**Deep profiling float: product brief**

**Who and why**
- Ocean research institutes need a free-drifting float that measures the deep sea for years without a ship.
- It sinks, drifts, then samples on the way up and reports by satellite.
- We expect to build 40 a year.

**What it must do**
- Work down to 4000 m (400 bar). Every hull is proof tested at 458 bar.
- Start to rise within an hour of the command at full depth.
- Float upright at the surface with its antenna clear of the water.
- Make 120 full-depth profiles on one set of cells, over four years at sea.

**Size and handling**
- At most 30 kg, 2.4 m long and 350 mm across, for launch by two people.
- Survive 100 N sideways at mid-height of the antenna.
- Switch on, and talk to a laptop ten metres away, with the hull closed.
- New cells must go in without disturbing the means of changing buoyancy.

**Sensors it must carry**
- Pumped CTD head: 42 mm base with its own face seal, 12 mm spigot, three blind M4 holes on a 26 mm circle, 221 mm tall, twelve cores to a 40 x 150 mm interface board.
- Oxygen optode: 36 mm across, 47 mm tall, M12 x 1 stud 10 mm long.

**Environment and safety**
- Sea water, 2 °C at depth and up to 30 °C at the surface.
- If a cell vents, pressure in the hull must stay under 0.5 bar above the outside air.

**Cost**
- A premium product. A lost float costs the buyer more than a dear part, but nothing should be dear without a reason.

**Shop and suppliers**
- An instrument workshop with machining, fabrication, coating, electronics and assembly, plus the usual contract suppliers of castings, forgings, sheet work, printed parts, plastics, rubber, composites and hydraulics.

The designer's answer:

**1. How much volume the float must change**

About 25 L of hull gains 25 x 0.021 = 0.5 kg of lift between surface water (1.025 kg/L) and 4000 m (1.046 kg/L). The hull shrinks by an estimated 0.2 L, which takes 0.2 kg back. Mast and radome fill 0.24 L, so lifting them clear needs about 0.25 kg. I move 1 L of oil between hull and sea. Of its 1.03 kg of lift, 0.3 goes on the density change. The rest is split: 0.35 kg heavy at the bottom, 0.35 kg light at the top.

**2. A hull that floats itself**

A sphere of 25 L is 363 mm across, over the limit, so the hull is a tube.

- Carbon-epoxy, 120 mm bore, 146 mm outside, 1200 mm long: 10.1 kg, displacing 20.1 L. Net lift is 10.5 kg.
- Aluminium 7075 at the same bore, stressed to 345 MPa, needs an 8.4 mm wall. It weighs 11.4 kg and lifts 6.7 kg. Making up the difference takes about 0.7 m more tube: a float of nearly 2.9 m, over both the length and the mass limit.

Carbon wins. Hoop stress at the bore, with the 0.3 mm winding laps taken off, is 2 x 45.8 x 72.7² / (72.7² − 60²) = 287 MPa on test, an estimated half of what the winding bears.

**3. Caps that the sea holds on**

Both caps are hard-anodised 7075-T6. Each has a shoulder on the tube's end and a spigot with two O-rings and backup rings in the honed bore. The 3.53 mm cord sits in a 2.8 mm gland, a 21% squeeze. On test the shoulder carries 45.8 x π/4 x 146² = 767 kN, or 158 MPa on the ring between 121.8 and 145 mm. Three M4 screws per cap only keep it in place.

The top cap's thinnest plain wall lies between 107 and 122 mm. Its equivalent stress is √3 x 45.8 x 61² / (61² − 53.5²) = 344 MPa, of the alloy's 460. All ports go through a 26 mm roof and none through this wall.

**4. Moving oil against 400 bar**

A single ram that pushes 1 L in 150 mm would need 267 kN. A small plunger pump makes the same volume in about 20,000 strokes.

- The plunger is 5 mm across: 40 x 19.6 = 785 N. With its spring, on a 1.8 mm eccentric, it asks for 1.46 N m at the peak.
- The gearmotor gives 1.5 N m rated and 2.2 peak, at 180 rpm on 10.8 V.
- An 8 mm plunger would need 3.7 N m. A 4 mm one would take 56 minutes to pump the 335 cm³ that makes the float neutral at depth, before any leakage.
- Of the 3.6 mm stroke, 2.65 mm delivers after the inlet port is covered: 0.052 cm³ a turn, an estimated 0.048 at 400 bar.
- The cam ring is a 608 bearing, loaded with about 0.8 kN against a static rating near 1.4. The lower 6002 takes 785 x (1 + 12.6/22) = 1.2 kN against about 2.8.

The plunger has no ring. Its 0.006 mm of play is the seal, so plunger and barrel (100Cr6) are ground, gauged and kept as a pair.

**5. Holding the oil and letting it back**

A 7 mm ball on the end of the barrel's bore holds the oil without power. A normally closed solenoid valve returns it. Its 0.6 mm seat lies at the outlet, so 458 bar presses it shut with 13 N beside 4 N of spring; the coil pulls 20 N. At the surface a partial vacuum in the hull, 0.6 bar absolute, draws the oil in against at most 0.2 bar of reservoir spring.

If the valve weeps, the sea could overfill the reservoir. The empty bladder therefore shuts its own oil port with a poppet, and the reservoir keeps 12 mm, or 80 cm³, to spare.

**6. Bladder and reservoir in 120 mm bores**

The bladder is a nitrile bellows of seven folds, 132 mm of stroke at a mean diameter of 99 mm. An acetal shoe centres its floor in the free-flooding polyethylene guard. The reservoir is a rolling diaphragm, 150 mm at a mean 92 mm. Its spring, 15 to about 126 N, keeps the pump primed. A linear sensor on the piston reads the oil volume.

**7. Antenna above everything, sensors beside it**

Carbon and aluminium stop radio, so one antenna outside serves both the satellite modem and the set-up radio through a diplexer. It stands on a 15 mm aluminium mast, 36 mm off the axis to leave room for the CTD and optode. The radome starts 47 mm above the CTD's top. With 100 N at the antenna's mid-height the mast sees 100 x 352 / 323 = 109 MPa, of 275. The PVC radome is potted solid, so the sea has no hollow to crush. A 290 mm polypropylene disk on the top cap damps heave.

**8. Stack, cells and leads**

From the bottom: pump, reservoir, three packs, boards. The heavy engine sits low, and the whole oil circuit stays on the bottom cap while cells are changed. Acetal decks stand on 6 mm aluminium rods. Pressed-in aluminium sleeves carry the clamping force past the plastic.

The leads of motor, valve and packs run up notches in the decks. The head's leads plug into the top deck and make one turn inside the cap, so it can be held 150 mm up while they are unplugged. Magnets on two outside patches work reed switches: one keeps the float off, the other wakes the radio. A valve in the roof opens at 0.3 bar and is also the vacuum port.

**Making 40 a year**

- Tube: wound to order by a specialist, ends ground square, bore honed.
- Caps, manifold, pump housing: turned and milled from bar, so no casting tools.
- Shaft, plunger, barrel: turned, then ground; the shaft's ground seats end in undercuts.
- Bellows and diaphragm: moulded rubber, since no stock shape folds or rolls like this.
- Guard: sawn and turned from tube. Disk: routed from sheet.
- Decks: milled. Rods and sleeves: turned.
- Chassis: laser cut and bent from 1.5 mm sheet.
- Bought: sensors, gearmotor, valve, cells, modem, antenna, bearings, seals, fittings.

**Assembly**

1. Pot the antenna through a hole low in the mast, then bond on the foot that covers it.
2. Build the pump on the manifold and bolt it to the bottom cap.
3. Add oil lines, rods, reservoir and bladder.
4. Fill under vacuum through the bladder's stem, with two vents open, because the pump cannot clear air at depth.
5. Stack packs, decks and boards; plug in the leads.
6. Slide on the tube, connect and close the head, draw the vacuum.
7. Fit disk, guard and patches; proof test, weigh and trim.

For new cells, the guard, head and tube come off and the decks lift away.

**Check against the brief**

- 4000 m, 458 bar proof: to be tested. The plain walls hold, but edges of holes in the top cap reach an estimated 400 MPa of 460. That is a thin margin, taken to keep weight low at the top.
- Rising within an hour: 335 / (0.048 x 180) = 39 minutes; to be tested, as it rests on the pump's leakage.
- Upright, antenna clear: to be tested. Lift is 0.35 kg against 0.25, but 30 °C water is about 0.003 kg/L lighter: 25 x 0.003 takes 0.08 and leaves 0.27. The trim for warm water must be worked out. The weight lies only an estimated 11 mm under the buoyancy with the antenna out.
- 120 profiles: the packs hold 3 x 60 Ah x 10.8 V = 7.0 MJ, or 58 kJ each, against an estimated 45; to be tested, once four years of self-discharge and sleep current are reckoned in.
- Four years at sea: zinc anodes on both caps; to be tested.
- Mass, length, width: met, 26 kg of 30, 2160 mm of 2400, 290 mm of 350.
- 100 N on the antenna: to be tested. The mast holds with 109 MPa, but the foot's stud must be tight enough to keep its shoulder seated. Unseated, its hollow neck would see 100 x 376 / 135 = 278 MPa, over the 205 of annealed 316, so its preload has to be settled before release.
- Switching on and radio at ten metres with the hull closed: to be tested.
- New cells: the oil circuit stays closed, but the guard that guides the bladder comes off and the engine's leads are unplugged. Whether this counts as disturbing it is open, and a question for the buyer.
- Sensor interfaces: met. The CTD has its 12 mm hole, three M4 screws on a 26 mm circle, twelve-core lead and 40 x 150 mm board; the optode has an M12 x 1 port, threaded 11.5 mm deep for its 10 mm stud.
- 2 to 30 °C: to be tested; warm oil leaks more past the plunger.
- Venting cell: the valve opens at 0.3 bar; peak pressure to be tested.
- 40 a year: not shown. Only the two rubber parts need moulds, but shop hours and suppliers' lead times are still to be added up.
- Cost: not costed; parts and labour need pricing before release.

Two more trade-offs are mine. The return valve's coil has only 3 N in hand at 458 bar, and a worn plunger cannot be replaced without its barrel.

design.py (build123d, millimetres) builds the pieces and their assembly, and ends with product, the parts list, where each made piece names the folder of its shop programs. Its other words: bodies: what moves as one, the first standing still; joins: how the copies of a body hold; joints: a tree, each at 0 in the pose drawn; holds_by: the pair that keeps a setting, or hand, or load; stops: copies that meet at the end of a range; followers: pushed along until they touch; springs: their two ends; cables: drawn only; order: each copy with the way it comes from, and how far; show: about six seconds of the product at work; slings: cloth or cord fast to two bodies; yearly: how many are made in a year; spec: the ratings, loads, sizes and flows of such a product; drives: what moves each axis; tolerances: datums, sizes and fits that matter, by piece. Part 1 of 4:

FILE: design.py
"""Deep profiling float for 4000 m: a wound pressure tube between two caps, sensors and antenna on top, an oil engine and its bladder below."""

import math

from build123d import *


# ---------------------------------------------------------------- hull
LENGTH = 2160
BORE, TUBE_D, TUBE_L = 120, 146, 1200
BANDS, BAND_DEPTH, COVE_R = 80, 0.3, 10  # the laps that winding leaves in the tube's resin skin
END_D, END_L, END_RAMP = 150, 24, 6  # both ends are overwound
SPIGOT_D, SPIGOT_LAND, SPIGOT_L, SPIGOT_TIP_D, FRAME_SEAT = 119.8, 21, 24, 118.2, 33  # each cap seals in a honed end of the tube's bore
SEAL_GROOVES, SEAL_GROOVE_W, SEAL_ROOT_D, BACKUP_W = (3, 12), 6, 114.4, 1.4  # for O-rings AS568-246, squeezed 21%
FLANGE_T, FLANGE_GRIP, FLANGE_SCREW_R, FLANGE_SCREW_ANGLES = 14, 3, 66.5, (30, 150, 270)
CAP_H, CAP_D, NECK_D, FLARE_H, FLARE_FILLET = 128, 122, 118, 15, 8
CAP_ROOM_D, CAP_ROOF, CAP_FILLET = 100, 26, 16  # every port goes through the roof; at 458 bar the wall carries up to 345 MPa and the edges of the holes 400, of the alloy's 460
CAP_RECESS_D, CAP_RECESS_ZS, CAP_RECESS_RAMP = 107, (42, 64), 8  # saves 0.1 kg high up, where the wall has no hole
DISK_D, DISK_T, DISK_SEAT = 290, 5, 69
DISK_RING_T, DISK_RING_ROOT_D, DISK_RING_D, DISK_PLAY = 1.5, 115, 125, 0.3
VACUUM_AT, VACUUM_PORT_DEPTH, VACUUM_WAY_D = (38, -4), 14, 4  # the relief valve, through which the vacuum is drawn, stands on the thick roof behind the optode
WELL_D, WELL_DEPTH, WELL_FILLET, WELL_PILOT, NOSE_H, NOSE_D = 94, 32, 4, 12, 52, 119.6  # the bottom cap, from its shoulder down
ANODE_D, ANODE_H, ANODE_STUD = 15, 10, 5  # five years in the sea eat 10 g of each cap's zinc
FLARE_ANODE_R, FLARE_ANODE_Z, FLARE_ANODE_ANGLE, FLARE_ANODE_TILT = 66.5, 9.5, 220, 45
ROOF_ANODE, BOTTOM_ANODE = (22, 42), (-52, 0)
# Each anode is screwed down dry on a serrated washer, whose teeth bite into a seat that is kept bare in anodising; from anode to cap a meter must read under 1 ohm
ANODE_SEAT_D, ANODE_SEAT_DEPTH, ANODE_WASHER = 16, 0.3, (8, 4.3, 0.5)  # DIN 6798 A: outside, bore, thickness
GUARD_D, GUARD_L, GUARD_SCREW_ZS, GUARD_SCREW_ANGLES = 130, 330, (45, 303), (30, 150, 270)
GUARD_SCREW_R = GUARD_D / 2 - 0.3
GUARD_VENT_D, GUARD_VENT_Z, GUARD_VENT_ANGLES = 8, 283, (60, 120)  # they let the air out at launch
FLOOR_T, FLOOD_HOLE_D, FLOOD_HOLE_R, FLOOD_HOLES = 12, 18, 42, 6
TRIM_D, TRIM_T, TRIM_PLATES, TRIM_SCREW_R, STEM_WAY_D = 60, 3, 3, 20, 20  # there is room for ten plates
PATCH_W, PATCH_H, PATCH_T, PATCH_ANGLE, PATCH_ZS = 25, 44, 1.5, 293, (1070, 1203)

Z_LOW = GUARD_L + FLANGE_T  # shoulder of the bottom cap
Z_HIGH = Z_LOW + TUBE_L  # shoulder of the top cap
Z_TOP = Z_HIGH + CAP_H
Z_FLOOR = GUARD_SCREW_ZS[0] - FLOOR_T / 2

# ---------------------------------------------------------------- antenna and sensors
MAST_AT, MAST_D, MAST_BORE, MAST_FREE = (-36, 0), 15, 6, 237
FOOT_D, FOOT_H, FOOT_AF, FOOT_FLAT_L = 25, 24, 22, 12
RADOME_D, RADOME_BASE_H, RADOME_BORE, RADOME_BORE_L = 33, 7, 22, 200
GLUE_GAP, FOOT_SOCKET, BASE_SOCKET, BASE_SPIGOT = 0.2, 20, 15, 20
FEED_D, FEED_L, FEED_COLLAR_T, FEED_ROOT_D, FEED_GROOVE_Z, COAX_D = 9, 12, 2, 6.6, -6, 3  # glass-sealed feed-through in the foot
ANTENNA_D, ANTENNA_L = 18, 175
POUR_D, POUR_Z = 3, 6  # resin goes in by a hole low in the mast, which the foot covers afterwards, and drives the air out by one in the radome's tip
CTD_AT, CTD_D, CTD_H, CTD_PILOT_D, CTD_SCREW_R = (11, 14), 42, 221, 12, 13
CTD_BASE_H, CTD_PUMP_Z, CTD_INTAKE_Z, CTD_EXHAUST_X, CTD_EXHAUST_H = 46, 24, 207, 31, 184
OPTODE_AT, OPTODE_D, OPTODE_H, OPTODE_SLANT = (24, -30), 36, 47, 24  # Aanderaa 4330
# Every stud seals on its shoulder, with an O-ring that is squeezed 25% in a closed groove and passes no edge; ports are metric fine, pitch 1
STUD_L, STUD_NECK_L, STUD_NECK_STEP = 10, 2.3, 0.8
SMALL_PORT, PORT, FOOT_PORT = 10, 12, 14
FACE_GROOVES = {1.5: (2, 1.15), 2: (2.7, 1.5)}  # width and depth, by the ring's cord
HEAD_SEAL, RELIEF_SEAL, VALVE_SEAL, PLUG_SEAL = (17, 2), (12, 1.5), (13, 1.5), (6, 1.5)  # bore and cord
OIL_PLUG_M, OIL_PLUG_L, OIL_PLUG_D, OIL_PLUG_THREAD_L = 6, 6, 12, 7.5
Z_FEED = Z_TOP + FOOT_H - FOOT_SOCKET
Z_MAST = Z_FEED + FEED_COLLAR_T
Z_BASE = Z_TOP + FOOT_H + MAST_FREE
Z_RADOME = Z_BASE + RADOME_BASE_H
Z_ANTENNA = Z_RADOME + BASE_SPIGOT
MAST_L = Z_BASE + BASE_SOCKET - Z_MAST

# ---------------------------------------------------------------- bladder
BLADDER_STROKE = 132  # 1.0 litre at the mean diameter of 99
SEAT_D, SEAT_L, BEAD_D, COLLAR_WALL = 80, 12, 81, 2.5
CLAMP_W, CLAMP_GAP, RIB_W, RIB_H = 7, 0.3, 1.5, 1  # a rib on the collar keeps the clamp in its place
FOLDS, FOLD_PITCH, FOLD_ROOT_R, FOLD_CREST_R, FOLD_TIP, BLADDER_WALL = 7, 12.7, 42.5, 57, 1.6, 1.5
SHOE_D, SHOE_T, SHOE_H, SHOE_BOSS_D, SHOE_HOLE_R, SHOE_HOLE_D = 118.4, 5, 12, 70, 48, 10  # cold and pressure take 0.5 of its play in the guard
STEM_M, STEM_HEAD_D, STEM_HEAD_T, STEM_COLLAR_D, STEM_COLLAR_L = 16, 26, 3, 18, 1.2  # the head squeezes the bladder's floor by 20%
STEM_END_D, STEM_END_L, STEM_AF, STEM_WAIST_D, STEM_HOLE_D, STEM_HOLE_Z = 14.6, 6, 13, 10, 3, 8
# The empty bladder shuts the cap's one oil port with a poppet on its stem, so that the sea can press no more oil into the hull; its nose finds the port from 6 mm aside
MOUTH_R, POPPET_D, POPPET_T, POPPET_H, POPPET_TIP_D = 8.4, 22, 4, 6, 3.5
POPPET_NECK_D, POPPET_NECK_L, POPPET_LIP_D, POPPET_SEAL = 11.2, 2.2, 12.3, (11, 2)
Z_SEAT = Z_LOW - NOSE_H - SEAT_L
Z_SHOE = Z_FLOOR + FLOOR_T + BLADDER_STROKE  # drawn empty
Z_BLADDER = Z_SHOE + SHOE_H
STEM_H, STEM_END = Z_SEAT - Z_BLADDER, -SHOE_H - STEM_END_L

# ---------------------------------------------------------------- manifold and pump
MANIFOLD_D, MANIFOLD_T, MANIFOLD_FLAT = 93.8, 40, 45
BOLT_R, BOLT_ANGLES, DOWEL_AT = 39, (30, 105, 255, 330), (-38, 0)
LIGHTENING_AT, LIGHTENING_D = (15, -28), 22
PUMP_X, PLUNGER_Z, THROW, PLUNGER_D = -17, 15, 1.8, 5  # 2.65 of the 3.6 stroke deliver: 0.05 cm3 a turn, 9 cm3 a minute; at 400 bar 0.45 N m on average, 1.5 at the peak
PLUNGER_PLAY = 0.006  # this gap is the pump's only seal: plunger and barrel are gauged, paired within 0.001 of it, and kept together
CRANKCASE_D, CRANKCASE_Z, PILOT_D, LEDGE_Z = 28.5, 6, 40, 23
SUCTION_AT, DELIVERY_AT, VALVE_AT = (20, 0), (28.3, 0), (14, 29)
BARREL_D, BARREL_ROOT_D, BARREL_NOSE_D, BARREL_TIP_D, BARREL_TAIL_D, BARREL_GALLERY_D = 14, 11.6, 10, 7.6, 11.5, 12
BARREL_X, SPRING_SEAT_X, SHOULDER_X, BARREL_END_X, PLUG_THREAD_X = 5, 10, 22, 30.2, 38
INLET_X, INLET_D, OUTLET_D, SEAT_X, BALL_D, BALL_ROOM_D, BALL_LIFT = 18.5, 1.5, 1.5, 23.75, 7, 8, 1
BARREL_GROOVE_X, PLUG_GROOVE_X, SMALL_GROOVE_W, BORE_LEAD = 23.3, 31.4, 2.1, 0.4  # each O-ring has a fine bore of its own, behind a 30 degree lead-in
PLUG_D, PLUG_ROOT_D, BARREL_LAND_X = 16, 13.6, 26.7  # the delivery drilling opens into the plug's wider bore, which the barrel's ring passes freely
PLUG_M, PLUG_L, PLUG_POCKET_D, PLUG_POCKET_L, PLUG_KEY, PLUG_KEY_L = 18, 14.5, 6, 6.5, 6, 4
PLUNGER_HEAD_D, PLUNGER_HEAD_T = 10.5, 2.5
FACE_SEAL_D, FACE_SEAL_DEPTH = 9, 1.15
MAIN_BEARING, CAM_BEARING = (15, 32, 9, 20.4), (8, 22, 7, 12.5)  # ISO 15 sizes 6002 and 608: bore, outside, width, inner ring
SHAFT_COLLAR_D, SHAFT_COLLAR_L, SEAL_LAND_D, SHAFT_END_D, SHAFT_FLAT = 19, 13, 12, 8, 7
LIP_SEAL_D, LIP_SEAL_W, LIP_SEAL_Z, SHAFT_HOLE_D = 22, 7, 17.8, 14
HOUSING_D, HOUSING_H, HOUSING_SCREW_R, LANTERN_D, LANTERN_Z, WINDOW_W = 58, 60, 25, 42, 26, 12
WAIST_D, WAIST_ZS = 48, (24, 45)
# Bladder, crankcase and reservoir each have a plugged port of their own, by which their air is drawn off before filling; the bleed port lies at the top of the crankcase. The reservoir's spring keeps the pump primed
BLEED_ANGLE, BLEED_Z, BLEED_FACE_R, BLEED_FACE_D, BLEED_D = 335, 15.9, 28, 13, 1.5
HOUSING_GROOVE_Z, HOUSING_GROOVE_W, HOUSING_ROOT_D, HOUSING_SCREW_GRIP = -7.5, 2.7, 36.8, 25
COUPLING_D, COUPLING_Z, COUPLING_L, COUPLING_SCREW_ZS = 20, 28, 28, (5, 23)
SHAFT_TOP = 42
PLATE_T, PLATE_SPIGOT = 6, 2
MOTOR_D, GEARBOX_L, MOTOR_L, MOTOR_SHAFT_L, MOTOR_BOSS_D, MOTOR_SCREW_R, MOTOR_TAG_X = 42, 41.5, 67, 22, 25, 16, 13.8
VALVE_COIL_D, VALVE_COIL_TOP, VALVE_H, VALVE_FLOOR_Z, VALVE_SEAT_Z, VALVE_STROKE = 25, 50, 68, 6, 38, 0.8
VALVE_SEAT_D = 0.6  # 458 bar hold the poppet shut with 13 N and its spring with 4 N; the coil pulls 20 N
LINE_D, LINE_WALL, FITTING_H, FITTING_INSERT = 6, 1, 19, 15

Z_MANIFOLD = Z_LOW - WELL_DEPTH
Z_HOUSING = Z_MANIFOLD + MANIFOLD_T
Z_PLUNGER = Z_MANIFOLD + PLUNGER_Z
Z_MOTOR = Z_HOUSING + HOUSING_H + PLATE_T
PLUNGER_X = PUMP_X - THROW + CAM_BEARING[1] / 2  # drawn at the end of the suction stroke
PLUNGER_L = INLET_X - PLUNGER_X
BALL_X = SEAT_X + math.sqrt(BALL_D**2 - PLUNGER_D**2) / 2
CHECK_SPRING_X = BALL_X + 2.9
LOWER_BEARING_Z = LEDGE_Z - MANIFOLD_T + 0.1  # this and the next three from the manifold's top face
UPPER_BEARING_Z = LOWER_BEARING_Z + MAIN_BEARING[2] + SHAFT_COLLAR_L
BEARING_TOP = UPPER_BEARING_Z + MAIN_BEARING[2]
CAM_Z = PLUNGER_Z - MANIFOLD_T - CAM_BEARING[2] / 2

# ---------------------------------------------------------------- reservoir
RESERVOIR_STROKE, RESERVOIR_SPARE = 150, 12  # 1.0 litre at the diaphragm's mean diameter of 92, and 80 cm3 to spare when the bladder has shut its port
CUP_D, CUP_BORE, CUP_H, CUP_FLOOR, CUP_FLANGE_T, CUP_RECESS_D, CUP_RECESS = 98, 94, 82, 6, 7, 101, 3.5
BONNET_D, BONNET_BORE, BONNET_SEAT, BONNET_PLAY, CLAMP_RING_T, CLAMP_RING_SPIGOT = 100, 96, 3, 0.6, 7, 1.5
DIAPHRAGM_T, DIAPHRAGM_RIM_T = 1, 2.5
PISTON_D, PISTON_BORE, PISTON_H, PISTON_CROWN, PISTON_RIM_D = 88, 83, 96, 9, 95
CUP_VENT_AT = (15, -28)  # the highest point of the reservoir's oil while it is filled, upside down; the plug holds 0.2 bar, and at 0.5 N m presses the acetal with 12 MPa
LID_SPIGOT, LID_VENT_R, LID_VENT_D, LEVEL_HOLE_D = 3, 12, 4, 10.2
LEVEL_D, LEVEL_L, LEVEL_NOSE, LEVEL_SPARE, LEVEL_THREAD_L = 13, 205, 12, 9, 8  # the sensor has travel to spare at each end
Z_CUP = 548
Z_RIM = Z_CUP + CUP_H
Z_PISTON = Z_CUP + CUP_FLOOR + DIAPHRAGM_T + RESERVOIR_STROKE  # drawn with the bladder empty
Z_LID = Z_PISTON + PISTON_H + RESERVOIR_SPARE + LID_SPIGOT
BONNET_L = Z_LID - (Z_RIM + CLAMP_RING_T - BONNET_SEAT) - BONNET_PLAY
SUCTION_Z, RETURN_Z = Z_HOUSING + FITTING_H - FITTING_INSERT, Z_HOUSING + VALVE_H - FITTING_INSERT
LINE_TOP = Z_CUP - FITTING_H + FITTING_INSERT - 1

# springs: wire, outside diameter, active coils, free length, fitted length
PLUNGER_SPRING = (1, 10, 4, 21, SPRING_SEAT_X - PLUNGER_X - PLUNGER_HEAD_T)
CHECK_SPRING = (0.5, 5, 4, 9.5, BARREL_END_X + PLUG_POCKET_L - CHECK_SPRING_X)
RESERVOIR_SPRING = (3.4, 57, 12, 273, Z_LID - Z_PISTON - PISTON_CROWN)

# ---------------------------------------------------------------- frame, batteries and boards
FRAME_TURN = PATCH_ANGLE - 270  # the reed switches stand behind the two patches
ROD_D, ROD_M, ROD_R, ROD_ANGLES, ROD_FLATS, ROD_THREAD_L = 6, 4, 54.5, (90, 210, 330), 5, 8
ROD_HOLE_D, ROD_FLAT_L, ROD_FLAT_DROP = 4.2, 12, 24
# The rods are tightened to 0.8 N m on aluminium sleeves that run through cup, lid and decks. Their 1000 N pass from metal to metal, with 105 MPa of the alloy's 275;
# the acetal only lies behind their flanges, where the reservoir's spring presses it with 2 MPa
SLEEVE_D, SLEEVE_PRESS, SLEEVE_FLANGE_D, SLEEVE_FLANGE_T = 6, 0.04, 8, 1
DECK_D, DECK_T, DECK_HOLE_D = 118.5, 4, 32
NOTCH_R, NOTCH_W, NOTCH_CORNER, CABLE_R = 53, 18, 3, 56.3
POWER_WAY, PACK_WAY, REED_WAYS, REED_ANGLE = 30, 150, (250, 290), 270
CLAMP_SCREW_ANGLES = [a + side * 40 for a in ROD_ANGLES for side in (-1, 1)]
PACKS, CELL_D, CELL_L, CELL_R, PACK_PLATE_T, PACK_AF = 3, 33.5, 111, 33.8, 1.5, 100.4  # DD cells
PAD_D, PAD_T, PAD_FITTED = 84, 3, 2
BAY_H = CELL_L + 2 * PACK_PLATE_T + PAD_FITTED
CHASSIS_H, CHASSIS_W, CHASSIS_T, CHASSIS_Y, CHASSIS_BEND_R = 322, 90, 1.5, 2, 1.5
TONGUE_W, PANEL_FROM, PANEL_TO, FLANGE_TO, CHASSIS_SCREWS = 44, 80, 240, 28, ((-14, 20), (14, 20))
BOARD_L, BOARD_T, BOARD_Z, STANDOFF_L, STANDOFF_D, CLINCH_D = 150, 1.6, 160, 8, 4.2, 5.4
BOARD_HOLES = [(x, side * y) for x, y in ((-40, 54), (0, 50), (40, 54)) for side in (-1, 1)]
MODEM_AT, MODEM_SIZE, MODEM_HOLES = (-24, 170), (40, 110, 18), [(x, y) for x in (-14, 14) for y in (-34, 26)]
CTD_BOARD_AT, CTD_BOARD_SIZE, CTD_BOARD_HOLES = (24, 160), (40, 150), [(x, y) for x in (-15, 15) for y in (-40, 40)]
# The hull lets no radio wave out, so the set-up radio shares the mast's antenna with the modem: its lead runs from an MMCX jack on the controller to a diplexer behind the chassis
RADIO_SOCKET_AT, RADIO_SOCKET_H, RADIO_PIN_D, RADIO_PIN_L, RADIO_PLUG_W, RADIO_PLUG_L = (36.7, 21), 5, 2.4, 2.6, 4, 9
DIPLEXER_AT, DIPLEXER_SIZE, DIPLEXER_HOLES, DIPLEXER_LEAD_X, FERRULE_L = (-6, 273), (26, 20, 10), ((-8, 0), (8, 0)), 8, 3
# controller's sockets: name, ways, pitch, x, edge (-1 lower, 1 upper); JST XH, PH for the valve, and VH for the motor and the packs, any one of which may have to feed it.
# Only sockets with the same pin-out take the same plug; the motor's middle way is empty, so that a pack's plug closes no circuit on it
SOCKETS = [("pack 3", 2, 3.96, -38, -1), ("pack 2", 2, 3.96, -29, -1), ("pack 1", 2, 3.96, -20, -1), ("radio reed", 2, 2.5, -9.5, -1), ("level", 3, 2.5, 1, -1),
           ("power reed", 2, 2.5, 11.5, -1), ("motor", 3, 3.96, 24, -1), ("valve", 2, 2, 37, -1), ("modem", 4, 2.5, -34, 1), ("optode", 4, 2.5, 0, 1), ("CTD", 4, 2.5, 34, 1)]
SOCKET_BODIES = {2: (3.9, 7.6, 4.8), 2.5: (4.9, 11.5, 6.1), 3.96: (3.9, 15, 8.5)}  # JST PH, XH and VH, by their pitch: width beyond the pins, depth, height
TWO_ROW_BODY = (4.9, 11.5, 6.1)  # JST PHD, likewise
PLUG_OUT = 3  # a plug stands so far out of its socket
# The head's leads plug into the top deck: M8 x 1 sockets (IEC 61076-2-104) for the sensors, an SMA adapter (1/4-36) for the antenna
HEAD_SOCKET_R, CTD_WAY, OPTODE_WAY, COAX_WAY = 38, 30, 270, 150
CTD_WAYS = (6, 2, 2)  # the CTD's twelve cores end in a JST PHD plug: ways in a row, pitch, rows
SENSOR_M, SENSOR_PLUG_L, COAX_M, COAX_PITCH, COAX_PLUG_L = 8, 30, 6.35, 25.4 / 36, 18
SOCKET_TAIL, SOCKET_COLLAR, SOCKET_NOSE, SENSOR_HOLE_D, COAX_HOLE_D = 11, 3, 7, 8.2, 6.5
SENSOR_NUT, COAX_NUT, LEVEL_NUT = (SENSOR_M, 13, 4), (COAX_M, 7.9, 1.8), (SMALL_PORT, 14, 3)  # thread, across flats, thickness

Z_FRAME = Z_LOW + FRAME_SEAT
Z_BAYS = [Z_LID + DECK_T + k * (BAY_H + DECK_T) for k in range(PACKS + 1)]
Z_CHASSIS = Z_BAYS[-1]
Z_TOP_DECK = Z_CHASSIS + CHASSIS_H
Z_PLATES = [z - DECK_T for z in Z_BAYS] + [Z_TOP_DECK]  # undersides of the lid and the four decks
# rods: length between shoulders, length of the stud
ENGINE_ROD = (Z_RIM - CUP_FLANGE_T - SLEEVE_FLANGE_T - Z_FRAME, ROD_THREAD_L)
BONNET_ROD = (Z_LID - SLEEVE_FLANGE_T - Z_RIM - CLAMP_RING_T, ROD_THREAD_L + SLEEVE_FLANGE_T + CUP_FLANGE_T + CLAMP_RING_T)
BATTERY_ROD = (BAY_H - 2 * SLEEVE_FLANGE_T, ROD_THREAD_L + DECK_T + 2 * SLEEVE_FLANGE_T)
BOARD_ROD = (CHASSIS_H - 2 * SLEEVE_FLANGE_T, BATTERY_ROD[1])

PITCH = {3: 0.5, 4: 0.7, 5: 0.8, 6: 1}  # ISO 261, coarse
CLEAR = {3: 3.4, 4: 4.5, 5: 5.5, 6: 6.6}  # ISO 273, medium
SINK_D = 9  # countersink or counterbore for an M4 head
UP, DOWN = (Align.CENTER, Align.CENTER, Align.MIN), (Align.CENTER, Align.CENTER, Align.MAX)


# ================================================================ sketches and cutters
def polar(r, angle):
    return r * math.cos(math.radians(angle)), r * math.sin(math.radians(angle))


def radial(r, angle, z):
    """A place on a round wall, its z axis pointing outward."""
    return Location(Plane(origin=(*polar(r, angle), z), x_dir=(0, 0, 1), z_dir=(*polar(1, angle), 0)))


def flipped(x, y, z):
    return Location((x, y, z), (180, 0, 0))


def along_x(x, y=0, z=0):
    return Location((x, y, z), (0, 90, 0))


def half_section(corners):
    """Half the section of a round piece. A corner is (r, z), or (r, z, chamfer or fillet, size)."""
    with BuildSketch(Plane.XZ) as section:
        Polygon(*[c[:2] for c in corners], align=None)
        for treat, size in dict.fromkeys(c[2:] for c in corners if len(c) > 2):
            spots = [Vector(c[:2]) for c in corners if c[2:] == (treat, size)]
            treat([v for v in section.vertices() if any((Vector(v) - s).length < 1e-6 for s in spots)], size)
    return section.sketch


def groove(root_d, z, width, outer_d=200):
    return half_section([(root_d / 2, z), (outer_d / 2, z), (outer_d / 2, z + width), (root_d / 2, z + width)])


def hole(*steps, point=0, lead=0):
    """The room of a stepped hole that runs down from z = 0; steps are (diameter, depth), point is the drill's angle, lead the chamfer of its mouth."""
    corners, top = [(0, 0)] + ([(steps[0][0] / 2 + lead, 0)] if lead else []), -lead
    for d, depth in steps:
        corners, top = corners + [(d / 2, top), (d / 2, -depth)], -depth
    tip = steps[-1][0] / 2 / math.tan(math.radians(point / 2)) if point else 0
    with BuildPart() as room:
        revolve(half_section(corners + [(0, top - tip)]), Axis.Z)
    return room.part


def tapped(m, depth):
    """A blind coarse thread, drilled two pitches deeper."""
    return hole((m, depth), (m - PITCH[m], depth + 2 * PITCH[m]), point=140)


def countersunk(depth):
    """Clearance for an ISO 10642 M4 screw."""
    return hole((CLEAR[4], depth), lead=(SINK_D - CLEAR[4]) / 2)


def stud(m, z, way, length=STUD_L):
    """Corners of a stud from its shoulder at z to its tip; way is 1 for up, -1 for down."""
    neck = m / 2 - STUD_NECK_STEP
    return [(neck, z), (neck, z + way * STUD_NECK_L), (m / 2, z + way * STUD_NECK_L), (m / 2, z + way * length, chamfer, 0.7)]


def port(m, depth):
    """Steps of the port that takes such a stud."""
    return (m, STUD_L + 1.5), (m - 1, depth)


def face_groove(bore, cord, way=1):
    """Half the section of an O-ring's groove in the face z = 0; way is 1 if the metal lies above."""
    width, depth = FACE_GROOVES[cord]
    return groove(bore, min(0, way * depth), depth, bore + 2 * width)


def cable_notches(angles):
    with BuildSketch() as notches:
        with Locations(*[Location((*polar(NOTCH_R + 10, a), 0), a) for a in angles]):
            RectangleRounded(20, NOTCH_W, NOTCH_CORNER)
    return notches.sketch


def rod_places(turn=0):
    return [polar(ROD_R, a + turn) for a in ROD_ANGLES]


# ================================================================ hull
FLANGE_SCREWS = [polar(FLANGE_SCREW_R, a) for a in FLANGE_SCREW_ANGLES]
BAND_PITCH = (TUBE_L - 2 * (END_L + END_RAMP)) / BANDS
FIRST_COVE, INSERT_THREAD_L = END_L + END_RAMP + BAND_PITCH / 2, 8.2
TUBE_END = [(BORE / 2, 2.5), (BORE / 2 + 0.9, 0), (END_D / 2, 0, chamfer, 1.5), (END_D / 2, END_L), (TUBE_D / 2, END_L + END_RAMP)]  # 20 degree lead-in for the O-rings


def make_tube():
    # Wound to order in carbon-epoxy, as the shop can't wind, and proofed at 458 bar. Its ends are ground square and its bore is honed there; a glass ply
    # on both, and round the three bonded M4 inserts in each end, keeps the sea from the fibres and the fibres from the caps
    with BuildPart() as tube:
        revolve(half_section(TUBE_END + [(r, TUBE_L - z, *edge) for r, z, *edge in TUBE_END[::-1]]), Axis.Z)
        with BuildSketch(Plane.XZ):
            with Locations(*[(TUBE_D / 2 - BAND_DEPTH + COVE_R, FIRST_COVE + k * BAND_PITCH) for k in range(BANDS)]):
                Circle(COVE_R)
        revolve(axis=Axis.Z, mode=Mode.SUBTRACT)
        with Locations(*[flipped(*at, 0) for at in FLANGE_SCREWS], *[(*at, TUBE_L) for at in FLANGE_SCREWS]):
            add(tapped(4, INSERT_THREAD_L), mode=Mode.SUBTRACT)
    return tube.part


CAP_RECESS = [(CAP_ROOM_D / 2, CAP_RECESS_ZS[1] + CAP_RECESS_RAMP), *[(CAP_RECESS_D / 2, z) for z in CAP_RECESS_ZS[::-1]], (CAP_ROOM_D / 2, CAP_RECESS_ZS[0] - CAP_RECESS_RAMP)]
TOP_CAP = [(0, CAP_H - CAP_ROOF), (CAP_ROOM_D / 2, CAP_H - CAP_ROOF, fillet, CAP_FILLET), *CAP_RECESS, (CAP_ROOM_D / 2, 0), (53, -8), (53, -SPIGOT_L, chamfer, 0.5),
           (SPIGOT_TIP_D / 2, -SPIGOT_L), (SPIGOT_D / 2, -SPIGOT_LAND), (SPIGOT_D / 2, 0, fillet, 0.8), (TUBE_D / 2, 0, chamfer, 0.5), (TUBE_D / 2, 4), (CAP_D / 2, FLARE_H, fillet, FLARE_FILLET),
           (CAP_D / 2, DISK_SEAT), (NECK_D / 2, DISK_SEAT), (NECK_D / 2, CAP_H, fillet, 3), (0, CAP_H)]
CTD_SCREWS = [(CTD_AT[0] + x, CTD_AT[1] + y) for x, y in (polar(CTD_SCREW_R, a) for a in (50, 170, 290))]
HEAD_PORTS, HEAD_PORT_DEPTH, ANODE_THREAD_L = {FOOT_PORT: MAST_AT, PORT: OPTODE_AT}, CAP_ROOF + 5, ANODE_STUD + 1  # the leads' plugs pass through the ports
DISK_GROOVE_Z, DISK_GROOVE_W = DISK_SEAT + DISK_T + DISK_PLAY, DISK_RING_T + 0.1
FLARE_SEAT = Rot(0, 0, FLARE_ANODE_ANGLE) * Location((FLARE_ANODE_R, 0, FLARE_ANODE_Z), (0, FLARE_ANODE_TILT, 0))
ROOF_SEAT, BOTTOM_SEAT = Pos(*ROOF_ANODE, CAP_H - ANODE_SEAT_DEPTH), flipped(*BOTTOM_ANODE, ANODE_SEAT_DEPTH - NOSE_H)


def anode_seat():
    """The room of a spot face at z = 0, and of the thread in its middle."""
    with BuildPart() as room:
        Cylinder(ANODE_SEAT_D / 2, ANODE_H, align=UP)
        add(tapped(4, ANODE_THREAD_L))
    return room.part


def make_top_cap():
    with BuildPart() as cap:
        revolve(half_section(TOP_CAP), Axis.Z)
        for start in SEAL_GROOVES:
            revolve(groove(SEAL_ROOT_D, -start - SEAL_GROOVE_W, SEAL_GROOVE_W), Axis.Z, mode=Mode.SUBTRACT)
        revolve(groove(DISK_RING_ROOT_D, DISK_GROOVE_Z, DISK_GROOVE_W), Axis.Z, mode=Mode.SUBTRACT)
        head_groove = revolve(face_groove(*HEAD_SEAL, -1), Axis.Z, mode=Mode.PRIVATE)
        for m, at in HEAD_PORTS.items():
            with Locations((*at, CAP_H)):
                add(hole(*port(m, HEAD_PORT_DEPTH)), mode=Mode.SUBTRACT)
                add(head_groove, mode=Mode.SUBTRACT)
        with Locations((*VACUUM_AT, CAP_H)):
            add(hole(*port(SMALL_PORT, VACUUM_PORT_DEPTH), (VACUUM_WAY_D, HEAD_PORT_DEPTH)), mode=Mode.SUBTRACT)
        with Locations(FLARE_SEAT, ROOF_SEAT):
            add(anode_seat(), mode=Mode.SUBTRACT)
        with Locations((*CTD_AT, CAP_H)):
            add(hole((CTD_PILOT_D, CAP_ROOF), lead=0.5), mode=Mode.SUBTRACT)
        with Locations(*[(*at, CAP_H) for at in CTD_SCREWS]):
            add(hole((CLEAR[4], CAP_ROOF)), mode=Mode.SUBTRACT)
        with Locations(*[(*at, FLARE_H) for at in FLANGE_SCREWS]):
            add(hole((SINK_D, FLARE_H - FLANGE_GRIP), (CLEAR[4], FLARE_H)), mode=Mode.SUBTRACT)
    return cap.part


CAP_TIP = -NOSE_H - SEAT_L
BLADDER_SEAT = [(BEAD_D / 2, CAP_TIP + 2), (SEAT_D / 2, CAP_TIP + 3.5), (SEAT_D / 2, -NOSE_H)]
BOTTOM_CAP = [(0, CAP_TIP), (BEAD_D / 2, CAP_TIP, chamfer, 1), *BLADDER_SEAT, (NOSE_D / 2, -NOSE_H, chamfer, 1), (NOSE_D / 2, -FLANGE_T, fillet, 1.5), (TUBE_D / 2, -FLANGE_T, chamfer, 1.5),
              (TUBE_D / 2, 0, chamfer, 0.5), (SPIGOT_D / 2, 0, fillet, 0.8), (SPIGOT_D / 2, SPIGOT_LAND), (SPIGOT_TIP_D / 2, SPIGOT_L), (SPIGOT_TIP_D / 2, FRAME_SEAT, chamfer, 0.3), (CAP_ROOM_D / 2, FRAME_SEAT, chamfer, 0.3),
              (CAP_ROOM_D / 2, WELL_PILOT - WELL_DEPTH + 8), (WELL_D / 2, WELL_PILOT - WELL_DEPTH), (WELL_D / 2, -WELL_DEPTH, fillet, WELL_FILLET), (0, -WELL_DEPTH)]
OIL_PORT_D, OIL_PORT_L, OIL_WAY_D, OIL_WAY_RISE, BOLT_THREAD_L, NOSE_THREAD_L, GUARD_THREAD_L = 4, 8, 3.5, 1.5, 11.5, 8.5, 12.5
DOWEL_D, DOWEL_DEPTH = 4, 6.5


def oil_way(at):
    """Start, heading and length of the drilling from the cone in the cap's tip to a port under the manifold."""
    start = Vector(0, 0, CAP_TIP + OIL_WAY_RISE)
    run = Vector(*at, 2 - WELL_DEPTH - OIL_PORT_L) - start
    return start, run.normalized(), run.length


def make_bottom_cap():
    with BuildPart() as cap:
        revolve(half_section(BOTTOM_CAP), Axis.Z)
        for start in SEAL_GROOVES:
            revolve(groove(SEAL_ROOT_D, start, SEAL_GROOVE_W), Axis.Z, mode=Mode.SUBTRACT)
        revolve(half_section([(0, CAP_TIP), (MOUTH_R, CAP_TIP), (0, CAP_TIP + MOUTH_R)]), Axis.Z, mode=Mode.SUBTRACT)
        for at in (DELIVERY_AT, VALVE_AT):
            start, way, length = oil_way(at)
            with Locations((*at, -WELL_DEPTH)):
                add(hole((OIL_PORT_D, OIL_PORT_L), point=118), mode=Mode.SUBTRACT)
            with Locations(Plane(start, z_dir=-way)):
                add(hole((OIL_WAY_D, length), point=118), mode=Mode.SUBTRACT)
        with Locations(BOTTOM_SEAT):
            add(anode_seat(), mode=Mode.SUBTRACT)
        with Locations(*[(*polar(BOLT_R, a), -WELL_DEPTH) for a in BOLT_ANGLES]):
            add(tapped(6, BOLT_THREAD_L), mode=Mode.SUBTRACT)
        with Locations((*DOWEL_AT, -WELL_DEPTH)):
            add(hole((DOWEL_D + 0.2, DOWEL_DEPTH), point=118), mode=Mode.SUBTRACT)
        with Locations(*[(*at, FRAME_SEAT) for at in rod_places(FRAME_TURN)]):
            add(tapped(ROD_M, ROD_TAP_L), mode=Mode.SUBTRACT)
        with Locations(*[flipped(*at, -FLANGE_T) for at in FLANGE_SCREWS]):
            add(hole((SINK_D, FLANGE_T - FLANGE_GRIP), (CLEAR[4], FLANGE_T)), mode=Mode.SUBTRACT)
        with Locations(*[radial(NOSE_D / 2, a, GUARD_SCREW_ZS[1] - Z_LOW) for a in GUARD_SCREW_ANGLES]):
            add(tapped(4, NOSE_THREAD_L), mode=Mode.SUBTRACT)
    return cap.part


DISK_BORE = NECK_D + 2 * DISK_PLAY


def make_damping_disk():
    with BuildPart() as disk:
        with BuildSketch():
            Circle(DISK_D / 2)
            Circle(DISK_BORE / 2, mode=Mode.SUBTRACT)
        extrude(amount=DISK_T)
    return disk.part


GUARD = [(BORE / 2, 0, chamfer, 0.5), (GUARD_D / 2, 0, fillet, 4), (GUARD_D / 2, GUARD_L, chamfer, 0.5), (BORE / 2, GUARD_L, chamfer, 1.5)]


def make_guard():
    with BuildPart() as guard:
        revolve(half_section(GUARD), Axis.Z)
        with Locations(*[radial(GUARD_SCREW_R, a, z) for a in GUARD_SCREW_ANGLES for z in GUARD_SCREW_ZS]):
            add(countersunk(6), mode=Mode.SUBTRACT)
            Cone(4.5, 5, 0.5, align=UP, mode=Mode.SUBTRACT)
        with Locations(*[radial(GUARD_D / 2, a, GUARD_VENT_Z) for a in GUARD_VENT_ANGLES]):
            add(hole((GUARD_VENT_D, 7)), mode=Mode.SUBTRACT)
    return guard.part


GUARD_FLOOR = [(STEM_WAY_D / 2, 0), (NOSE_D / 2, 0, chamfer, 1), (NOSE_D / 2, FLOOR_T, chamfer, 1), (STEM_WAY_D / 2, FLOOR_T, chamfer, 1)]
TRIM_SCREWS = [(0, side * TRIM_SCREW_R) for side in (-1, 1)]


def make_guard_floor():
    with BuildPart() as floor:
        revolve(half_section(GUARD_FLOOR), Axis.Z)
        with PolarLocations(FLOOD_HOLE_R, FLOOD_HOLES):
            Hole(FLOOD_HOLE_D / 2)
        with Locations(*TRIM_SCREWS):
            Hole(2.5)  # M5
        with Locations(*[radial(NOSE_D / 2, a, FLOOR_T / 2) for a in GUARD_SCREW_ANGLES]):
            add(tapped(4, GUARD_THREAD_L), mode=Mode.SUBTRACT)
    return floor.part


def make_trim_plate():
    with BuildPart() as plate:
        Cylinder(TRIM_D / 2, TRIM_T, align=UP)
        Hole(STEM_WAY_D / 2)
        with Locations(*TRIM_SCREWS):
            Hole(CLEAR[5] / 2)
    return plate.part


# ================================================================ antenna
SOCKET_R, BASE_SPIGOT_R, BASE_TOP, FOOT_FLOOR, FOOT_FLAT_Z = (MAST_D + GLUE_GAP) / 2, (RADOME_BORE - GLUE_GAP) / 2, RADOME_BASE_H + BASE_SPIGOT, FOOT_H - FOOT_SOCKET, FOOT_H / 2
MAST_FOOT = [(FEED_D / 2, -STUD_L), *stud(FOOT_PORT, 0, -1)[::-1], (FOOT_D / 2, 0, chamfer, 0.3), (FOOT_D / 2, FOOT_H, chamfer, 1.5), (SOCKET_R, FOOT_H, chamfer, 0.5), (SOCKET_R, FOOT_FLOOR),
             (FEED_D / 2 + 0.5, FOOT_FLOOR), (FEED_D / 2, FOOT_FLOOR - 1)]  # 27 degree lead-in for the feed-through's O-ring
MAST = [(MAST_BORE / 2, 0), (MAST_D / 2, 0, chamfer, 0.5), (MAST_D / 2, MAST_L, chamfer, 0.5), (MAST_BORE / 2, MAST_L)]
RADOME_BASE = [(MAST_BORE / 2, BASE_SOCKET), (SOCKET_R, BASE_SOCKET), (SOCKET_R, 0, chamfer, 0.4), (9, 0), (RADOME_D / 2, RADOME_BASE_H - 2), (RADOME_D / 2, RADOME_BASE_H),
               (BASE_SPIGOT_R, RADOME_BASE_H), (BASE_SPIGOT_R, BASE_TOP, chamfer, 0.5), (MAST_BORE / 2, BASE_TOP)]
RADOME_TIP = RADOME_BORE_L + RADOME_BORE / 2 / math.tan(math.radians(59))  # the drill's point
RADOME = [(0, RADOME_TIP), (RADOME_BORE / 2, RADOME_BORE_L), (RADOME_BORE / 2, 0, chamfer, 0.5), (RADOME_D / 2, 0, chamfer, 0.5), (RADOME_D / 2, LENGTH - Z_RADOME, fillet, 5), (0, LENGTH - Z_RADOME)]


def make_mast_foot():
    with BuildPart() as foot:
        revolve(half_section(MAST_FOOT), Axis.Z)
        with Locations(*[(0, side * (FOOT_AF / 2 + 1), FOOT_FLAT_Z) for side in (-1, 1)]):
            Box(FOOT_D, 2, FOOT_FLAT_L, mode=Mode.SUBTRACT)
    return foot.part


def make_mast():
    with BuildPart() as mast:
        revolve(half_section(MAST), Axis.Z)
        with Locations(radial(MAST_D / 2, 0, POUR_Z)):
            add(hole((POUR_D, MAST_D / 2)), mode=Mode.SUBTRACT)
    return mast.part


def make_radome_base():
    with BuildPart() as base:
        revolve(half_section(RADOME_BASE), Axis.Z)
    return base.part


def make_radome():
    # Potted solid, so that the sea presses it from all sides and bends nothing
    with BuildPart() as radome:
        revolve(half_section(RADOME), Axis.Z)
        Hole(POUR_D / 2)
    return radome.part


# ================================================================ bladder
def folds(side):
    """Corners of the bellows' outer (1) or inner (-1) face, from the hole in its floor to the rim of its collar."""
    shift, seat, corners = side * BLADDER_WALL / 2, Z_SEAT - Z_BLADDER, []
    for k in range(FOLDS):
        middle = seat - (FOLDS - k - 0.5) * FOLD_PITCH
        root, crest = FOLD_PITCH / 2 - FOLD_TIP + shift, FOLD_TIP + shift
        corners += [(FOLD_ROOT_R + shift, middle - root, fillet, 1.5 - shift), (FOLD_CREST_R + shift, middle - crest, fillet, 1.5 + shift),
                    (FOLD_CREST_R + shift, middle + crest, fillet, 1.5 + shift), (FOLD_ROOT_R + shift, middle + root, fillet, 1.5 - shift)]
    floor, collar, rib_z = BLADDER_WALL / 2 - shift, SEAT_D / 2 + (COLLAR_WALL if side > 0 else 0), seat + SEAT_L - CLAMP_W - 2 * CLAMP_GAP
    rib = [(collar, rib_z - RIB_W), (collar + RIB_H, rib_z - RIB_W), (collar + RIB_H, rib_z), (collar, rib_z)] if side > 0 else []
    return [(STEM_COLLAR_D / 2, floor), (FOLD_CREST_R + shift, floor, fillet, 1.5 + shift), *corners[2:-1], (collar, *corners[-1][1:]), *rib, (collar, seat + SEAT_L)]


def make_bladder():
    with BuildPart() as bladder:
        revolve(half_section(folds(1) + folds(-1)[::-1]), Axis.Z)
    return bladder.part


BLADDER_SHOE = [(0, 0), (SHOE_D / 2, 0, chamfer, 1), (SHOE_D / 2, SHOE_T, chamfer, 1), (SHOE_BOSS_D / 2, SHOE_T, fillet, 2), (SHOE_BOSS_D / 2, SHOE_H, fillet, 3), (0, SHOE_H)]


def make_bladder_shoe():
    # Guides the bladder's floor in the guard
    with BuildPart() as shoe:
        revolve(half_section(BLADDER_SHOE), Axis.Z)
        Hole(STEM_M / 2)  # M16 x 1
        with PolarLocations(SHOE_HOLE_R, FLOOD_HOLES):
            Hole(SHOE_HOLE_D / 2)
    return shoe.part


WAIST_FROM, WAIST_TO = STEM_COLLAR_L + STEM_HEAD_T, STEM_H - POPPET_T
BLADDER_STEM = [(0, STEM_END), (STEM_END_D / 2, STEM_END, chamfer, 0.4), (STEM_END_D / 2, -SHOE_H), *stud(STEM_M, 0, -1, SHOE_H)[::-1], (STEM_COLLAR_D / 2, 0), (STEM_COLLAR_D / 2, STEM_COLLAR_L),
                (STEM_HEAD_D / 2, STEM_COLLAR_L, fillet, 0.5), (STEM_HEAD_D / 2, WAIST_FROM, chamfer, 0.5), (POPPET_D / 2, WAIST_FROM), (POPPET_D / 2, STEM_H, chamfer, 0.3),
                (POPPET_LIP_D / 2, STEM_H), (POPPET_LIP_D / 2, STEM_H + POPPET_NECK_L), (POPPET_TIP_D / 2, STEM_H + POPPET_H), (0, STEM_H + POPPET_H)]
STEM_BORE_L = STEM_HOLE_Z + STEM_HOLE_D / 2 - STEM_END


def make_bladder_stem():
    # Clamps the bladder's floor to the shoe, takes the filling plug and carries the poppet; a spanner holds it by the flats under the shoe
    with BuildPart() as stem:
        revolve(half_section(BLADDER_STEM), Axis.Z)
        revolve(groove(STEM_WAIST_D, WAIST_FROM, WAIST_TO - WAIST_FROM), Axis.Z, mode=Mode.SUBTRACT)
        revolve(groove(POPPET_NECK_D, STEM_H, POPPET_NECK_L), Axis.Z, mode=Mode.SUBTRACT)
        with Locations(*[(side * (STEM_AF / 2 + 1), 0, STEM_END) for side in (-1, 1)]):
            Box(2, STEM_M, STEM_END_L, align=UP, mode=Mode.SUBTRACT)
        with Locations(flipped(0, 0, STEM_END)):
            add(hole((OIL_PLUG_M, OIL_PLUG_THREAD_L), (OIL_PLUG_M - PITCH[OIL_PLUG_M], STEM_BORE_L), point=140), mode=Mode.SUBTRACT)
        with Locations(along_x(0, 0, STEM_HOLE_Z)):
            Hole(STEM_HOLE_D / 2)
    return stem.part


# ================================================================ oil engine
MANIFOLD = [(0, 0), (MANIFOLD_D / 2, 0, chamfer, WELL_FILLET + 0.2), (MANIFOLD_D / 2, MANIFOLD_T, chamfer, 0.5), (0, MANIFOLD_T)]  # the lower chamfer clears the well's fillet
HOUSING_SCREWS = [polar(HOUSING_SCREW_R, a) for a in (45, 135, 225, 315)]
MOTOR_SCREWS = [polar(MOTOR_SCREW_R, a) for a in (45, 135, 225, 315)]
STRAINER_DEPTH, JET_THREAD_L, FITTING_THREAD_L, VALVE_PORT_DEPTH = 15, 6.5, 6.5, 15
SUCTION_D, DELIVERY_D, HOUSING_SINK_D, PILOT_LEAD = 3, 2.5, 8, 0.8
# steps of the bore for plug, barrel and inlet gallery
CARTRIDGE_BORE = [(PLUG_M, MANIFOLD_FLAT - PLUG_THREAD_X + 1), (PLUG_M - 1, MANIFOLD_FLAT - PLUG_THREAD_X + 2.5), (PLUG_D, MANIFOLD_FLAT - BARREL_LAND_X),
                  (BARREL_D, MANIFOLD_FLAT - SHOULDER_X), (BARREL_GALLERY_D, MANIFOLD_FLAT - PUMP_X - 10)]


def make_manifold():
    with BuildPart() as block:
        revolve(half_section(MANIFOLD), Axis.Z)
        with Locations((MANIFOLD_FLAT + 5, 0, 0)):
            Box(10, MANIFOLD_D, MANIFOLD_T, align=UP, mode=Mode.SUBTRACT)
        with Locations((PUMP_X, 0, MANIFOLD_T)):  # seat of the pump housing, and the flooded crankcase
            add(hole((PILOT_D, MANIFOLD_T - LEDGE_Z), (CRANKCASE_D, MANIFOLD_T - CRANKCASE_Z), lead=PILOT_LEAD), mode=Mode.SUBTRACT)
        with Locations(along_x(MANIFOLD_FLAT, 0, PLUNGER_Z)):
            add(hole(*CARTRIDGE_BORE), mode=Mode.SUBTRACT)
        for (_, depth), (d, _) in zip(CARTRIDGE_BORE[1:3], CARTRIDGE_BORE[2:4]):
            with Locations(along_x(MANIFOLD_FLAT - depth, 0, PLUNGER_Z)):
                Cone(d / 2, d / 2 + BORE_LEAD, BORE_LEAD / math.tan(math.radians(30)), align=DOWN, mode=Mode.SUBTRACT)
        with Locations((*SUCTION_AT, MANIFOLD_T)):  # fitting and strainer
            add(hole((6, FITTING_THREAD_L), (6 - PITCH[6], STRAINER_DEPTH), (SUCTION_D, MANIFOLD_T - PLUNGER_Z)), mode=Mode.SUBTRACT)
        with Locations(flipped(*DELIVERY_AT, 0)):
            add(hole((FACE_SEAL_D, FACE_SEAL_DEPTH), (DELIVERY_D, PLUNGER_Z)), mode=Mode.SUBTRACT)
        with Locations((*VALVE_AT, MANIFOLD_T)):  # return valve, with the restrictor under it
            add(hole(*port(PORT, VALVE_PORT_DEPTH), (5, VALVE_PORT_DEPTH + JET_THREAD_L), (5 - PITCH[5], MANIFOLD_T)), mode=Mode.SUBTRACT)
        with Locations(flipped(*VALVE_AT, 0)):
            add(hole((FACE_SEAL_D, FACE_SEAL_DEPTH)), mode=Mode.SUBTRACT)
        with Locations(*[polar(BOLT_R, a) for a in BOLT_ANGLES]):
            Hole(CLEAR[6] / 2)
        with Locations(LIGHTENING_AT):
            Hole(LIGHTENING_D / 2)
        with Locations(*[flipped(PUMP_X + x, y, 0) for x, y in HOUSING_SCREWS]):
            add(hole((HOUSING_SINK_D, MANIFOLD_T - HOUSING_SCREW_GRIP), (CLEAR[4], MANIFOLD_T)), mode=Mode.SUBTRACT)
        with Locations(flipped(*DOWEL_AT, 0)):
            add(hole((DOWEL_D - 0.02, DOWEL_DEPTH + 1), (DOWEL_D - 0.2, DOWEL_DEPTH + 2), point=140), mode=Mode.SUBTRACT)
    return block.part


# Barrel and plug are drawn along z at the places that they take along the manifold's x
BARREL_FIT, PLUG_FIT = BARREL_D - 0.04, PLUG_D - 0.04

BARREL = [(PLUNGER_D / 2, BARREL_X, chamfer, 0.3), (BARREL_TIP_D / 2, BARREL_X, chamfer, 0.3), (BARREL_TIP_D / 2, SPRING_SEAT_X), (BARREL_NOSE_D / 2, SPRING_SEAT_X), (BARREL_NOSE_D / 2, SHOULDER_X, fillet, 0.6),
          (BARREL_FIT / 2, SHOULDER_X, chamfer, 0.3), (BARREL_FIT / 2, BARREL_LAND_X), (BARREL_TAIL_D / 2, BARREL_LAND_X, fillet, 0.6), (BARREL_TAIL_D / 2, BARREL_END_X, chamfer, 0.3),
          (BALL_ROOM_D / 2, BARREL_END_X), (BALL_ROOM_D / 2, SEAT_X), (PLUNGER_D / 2, SEAT_X)]


def make_barrel():
    # The plunger uncovers the inlet at the end of its stroke; the far edge of the bore is the check ball's seat
    with BuildPart() as barrel:
        revolve(half_section(BARREL), Axis.Z)
        revolve(groove(BARREL_ROOT_D, BARREL_GROOVE_X, SMALL_GROOVE_W), Axis.Z, mode=Mode.SUBTRACT)
        with Locations(along_x(0, 0, INLET_X)):
            Hole(INLET_D / 2)
        with Locations(along_x(0, 0, DELIVERY_AT[0])):
            Hole(OUTLET_D / 2)
    return barrel.part


BARREL_PLUG = [(0, BARREL_END_X), (PLUG_FIT / 2, BARREL_END_X, chamfer, 0.4), (PLUG_FIT / 2, PLUG_THREAD_X), (PLUG_M / 2, PLUG_THREAD_X, chamfer, 0.7),
               (PLUG_M / 2, BARREL_END_X + PLUG_L, chamfer, 0.7), (0, BARREL_END_X + PLUG_L)]

PLUG_SOCKET, CHIP_ROOM = PLUG_KEY + 0.06, 1.5


def make_barrel_plug():
    with BuildPart() as plug:
        revolve(half_section(BARREL_PLUG), Axis.Z)
        revolve(groove(PLUG_ROOT_D, PLUG_GROOVE_X, SMALL_GROOVE_W), Axis.Z, mode=Mode.SUBTRACT)
        with Locations(flipped(0, 0, BARREL_END_X)):
            add(hole((PLUG_POCKET_D, PLUG_POCKET_L)), mode=Mode.SUBTRACT)
        with Locations((0, 0, BARREL_END_X + PLUG_L)):
            add(hole((PLUG_KEY, PLUG_KEY_L + CHIP_ROOM)), mode=Mode.SUBTRACT)
        with BuildSketch(Plane.XY.offset(BARREL_END_X + PLUG_L)):
            RegularPolygon(PLUG_SOCKET / 2, 6, major_radius=False)
        extrude(amount=-PLUG_KEY_L, mode=Mode.SUBTRACT)
    return plug.part


PLUNGER_FIT, PLUNGER_NECK_Z = PLUNGER_D - PLUNGER_PLAY, PLUNGER_HEAD_T + 2  # ground to seal without a ring
PLUNGER = [(0, 0), (PLUNGER_HEAD_D / 2, 0, chamfer, 0.3), (PLUNGER_HEAD_D / 2, PLUNGER_HEAD_T), (BARREL_TIP_D / 2, PLUNGER_HEAD_T), (BARREL_TIP_D / 2, PLUNGER_NECK_Z, chamfer, 0.3), (PLUNGER_FIT / 2, PLUNGER_NECK_Z),
           (PLUNGER_FIT / 2, PLUNGER_L, chamfer, 0.2), (0, PLUNGER_L)]


def make_plunger():
    with BuildPart() as plunger:
        revolve(half_section(PLUNGER), Axis.Z)
    return plunger.part


JOURNAL_D, PIN_D = MAIN_BEARING[0] + 0.008, CAM_BEARING[0] + 0.006  # k5
CRANK_Z, PIN_END, CLIP_ROOT_D, CLIP_GROOVE_W = CAM_Z + CAM_BEARING[2], CAM_Z - 2.5, 7.6, 0.9
SHAFT_END_Z, COLLAR_Z, LAND_Z = LANTERN_Z + 1, UPPER_BEARING_Z - SHAFT_COLLAR_L, BEARING_TOP + 0.5
RELIEF_R, RELIEF_DEPTH, RELIEF_W, RELIEF_ANGLE = 0.6, 0.3, 2.5, 15  # DIN 509, form E


def relief(d, z, way):
    """Corners of the undercut where a ground seat meets its shoulder at z, from the seat inward; way is 1 if the seat lies above."""
    ramp = RELIEF_DEPTH / math.tan(math.radians(RELIEF_ANGLE))
    return [(d / 2, z + way * RELIEF_W), (d / 2 - RELIEF_DEPTH, z + way * (RELIEF_W - ramp)), (d / 2 - RELIEF_DEPTH, z, fillet, RELIEF_R)]


PUMP_SHAFT = [(0, CRANK_Z), (JOURNAL_D / 2, CRANK_Z, chamfer, 0.5), *relief(JOURNAL_D, COLLAR_Z, -1), (SHAFT_COLLAR_D / 2, COLLAR_Z, chamfer, 0.3),
              (SHAFT_COLLAR_D / 2, UPPER_BEARING_Z, chamfer, 0.3), *relief(JOURNAL_D, UPPER_BEARING_Z, 1)[::-1], (JOURNAL_D / 2, LAND_Z, chamfer, 0.5), *relief(SEAL_LAND_D, LAND_Z, 1)[::-1],
              (SEAL_LAND_D / 2, SHAFT_END_Z - 2.5), (SEAL_LAND_D / 2 - 0.9, SHAFT_END_Z), (SHAFT_END_D / 2 - 0.01, SHAFT_END_Z, fillet, RELIEF_R), (SHAFT_END_D / 2 - 0.01, SHAFT_TOP, chamfer, 0.5), (0, SHAFT_TOP)]
CRANK_PIN = [(0, PIN_END), (PIN_D / 2, PIN_END, chamfer, 0.4), *relief(PIN_D, CRANK_Z, -1), (PIN_D / 2 + 0.8, CRANK_Z), (PIN_D / 2 + 0.8, CRANK_Z + 1), (0, CRANK_Z + 1)]


def make_pump_shaft():
    with BuildPart() as pin:
        revolve(half_section(CRANK_PIN), Axis.Z)
        revolve(groove(CLIP_ROOT_D, CAM_Z - CLIP_GROOVE_W, CLIP_GROOVE_W), Axis.Z, mode=Mode.SUBTRACT)  # DIN 471
    with BuildPart() as shaft:
        revolve(half_section(PUMP_SHAFT), Axis.Z)
        with Locations((-THROW, 0, 0)):
            add(pin.part)
        with Locations((SHAFT_FLAT, 0, COUPLING_Z)):
            Box(SHAFT_END_D, SHAFT_END_D, SHAFT_TOP, align=UP, mode=Mode.SUBTRACT)
    return shaft.part


HOUSING_END, BEARING_SEAT_D = LEDGE_Z - MANIFOLD_T + 0.3, MAIN_BEARING[1] + 0.02  # H7: the outer rings slide in, and lie between the housing's shoulder and the manifold's ledge
PUMP_HOUSING = [(BEARING_SEAT_D / 2, HOUSING_END, chamfer, 0.5), (PILOT_D / 2 - 0.025, HOUSING_END, chamfer, 0.8), (PILOT_D / 2 - 0.025, 0), (HOUSING_D / 2, 0, chamfer, 0.5), (HOUSING_D / 2, HOUSING_H, chamfer, 0.5),
                (LANTERN_D / 2, HOUSING_H, chamfer, 0.5), (LANTERN_D / 2, LANTERN_Z), (SHAFT_HOLE_D / 2, LANTERN_Z), (SHAFT_HOLE_D / 2, LIP_SEAL_Z + LIP_SEAL_W), (LIP_SEAL_D / 2, LIP_SEAL_Z + LIP_SEAL_W),
                (LIP_SEAL_D / 2, LIP_SEAL_Z - 1, chamfer, 0.6), (13.5, LIP_SEAL_Z - 1), (13.5, BEARING_TOP), (BEARING_SEAT_D / 2, BEARING_TOP)]
HOUSING_THREAD_L, WINDOW_Z, BLEED_L = 11.5, COUPLING_Z + COUPLING_L / 2, BLEED_FACE_R - 13
WINDOW_L = COUPLING_SCREW_ZS[1] - COUPLING_SCREW_ZS[0] + WINDOW_W


def make_pump_housing():
    with BuildPart() as housing:
        revolve(half_section(PUMP_HOUSING), Axis.Z)
        revolve(groove(HOUSING_ROOT_D, HOUSING_GROOVE_Z, HOUSING_GROOVE_W), Axis.Z, mode=Mode.SUBTRACT)
        revolve(groove(WAIST_D, WAIST_ZS[0], WAIST_ZS[1] - WAIST_ZS[0]), Axis.Z, mode=Mode.SUBTRACT)
        with Locations(radial(BLEED_FACE_R, BLEED_ANGLE, BLEED_Z)):
            Cylinder(BLEED_FACE_D / 2, 2, align=UP, mode=Mode.SUBTRACT)
            add(tapped(OIL_PLUG_M, OIL_PLUG_THREAD_L), mode=Mode.SUBTRACT)
            add(hole((BLEED_D, BLEED_L)), mode=Mode.SUBTRACT)
        with Locations(*[(*at, HOUSING_H) for at in HOUSING_SCREWS], *[flipped(*at, 0) for at in HOUSING_SCREWS]):
            add(tapped(4, HOUSING_THREAD_L), mode=Mode.SUBTRACT)
        with BuildSketch(Plane.YZ):  # window to the coupling's screws
            with Locations((0, WINDOW_Z)):
                SlotOverall(WINDOW_L, WINDOW_W, rotation=90)
        extrude(amount=HOUSING_D, mode=Mode.SUBTRACT)
    return housing.part


SPACER_D, SPACER_BORE, SPACER_L = MAIN_BEARING[1] - 0.1, 28, SHAFT_COLLAR_L - 0.1
BEARING_SPACER = [(SPACER_BORE / 2, 0), (SPACER_D / 2, 0, chamfer, 0.3), (SPACER_D / 2, SPACER_L, chamfer, 0.3), (SPACER_BORE / 2, SPACER_L)]


def make_bearing_spacer():
    # Pushes the upper outer ring home, and is too short to preload the pair
    with BuildPart() as spacer:
        revolve(half_section(BEARING_SPACER), Axis.Z)
    return spacer.part


MOTOR_PLATE = [(MOTOR_BOSS_D / 2 + 0.05, -PLATE_SPIGOT, chamfer, 0.3), (LANTERN_D / 2 - 0.025, -PLATE_SPIGOT, chamfer, 0.5), (LANTERN_D / 2 - 0.025, 0), (HOUSING_D / 2, 0, chamfer, 0.3),
               (HOUSING_D / 2, PLATE_T, chamfer, 0.3), (MOTOR_BOSS_D / 2 + 0.05, PLATE_T, chamfer, 0.5)]
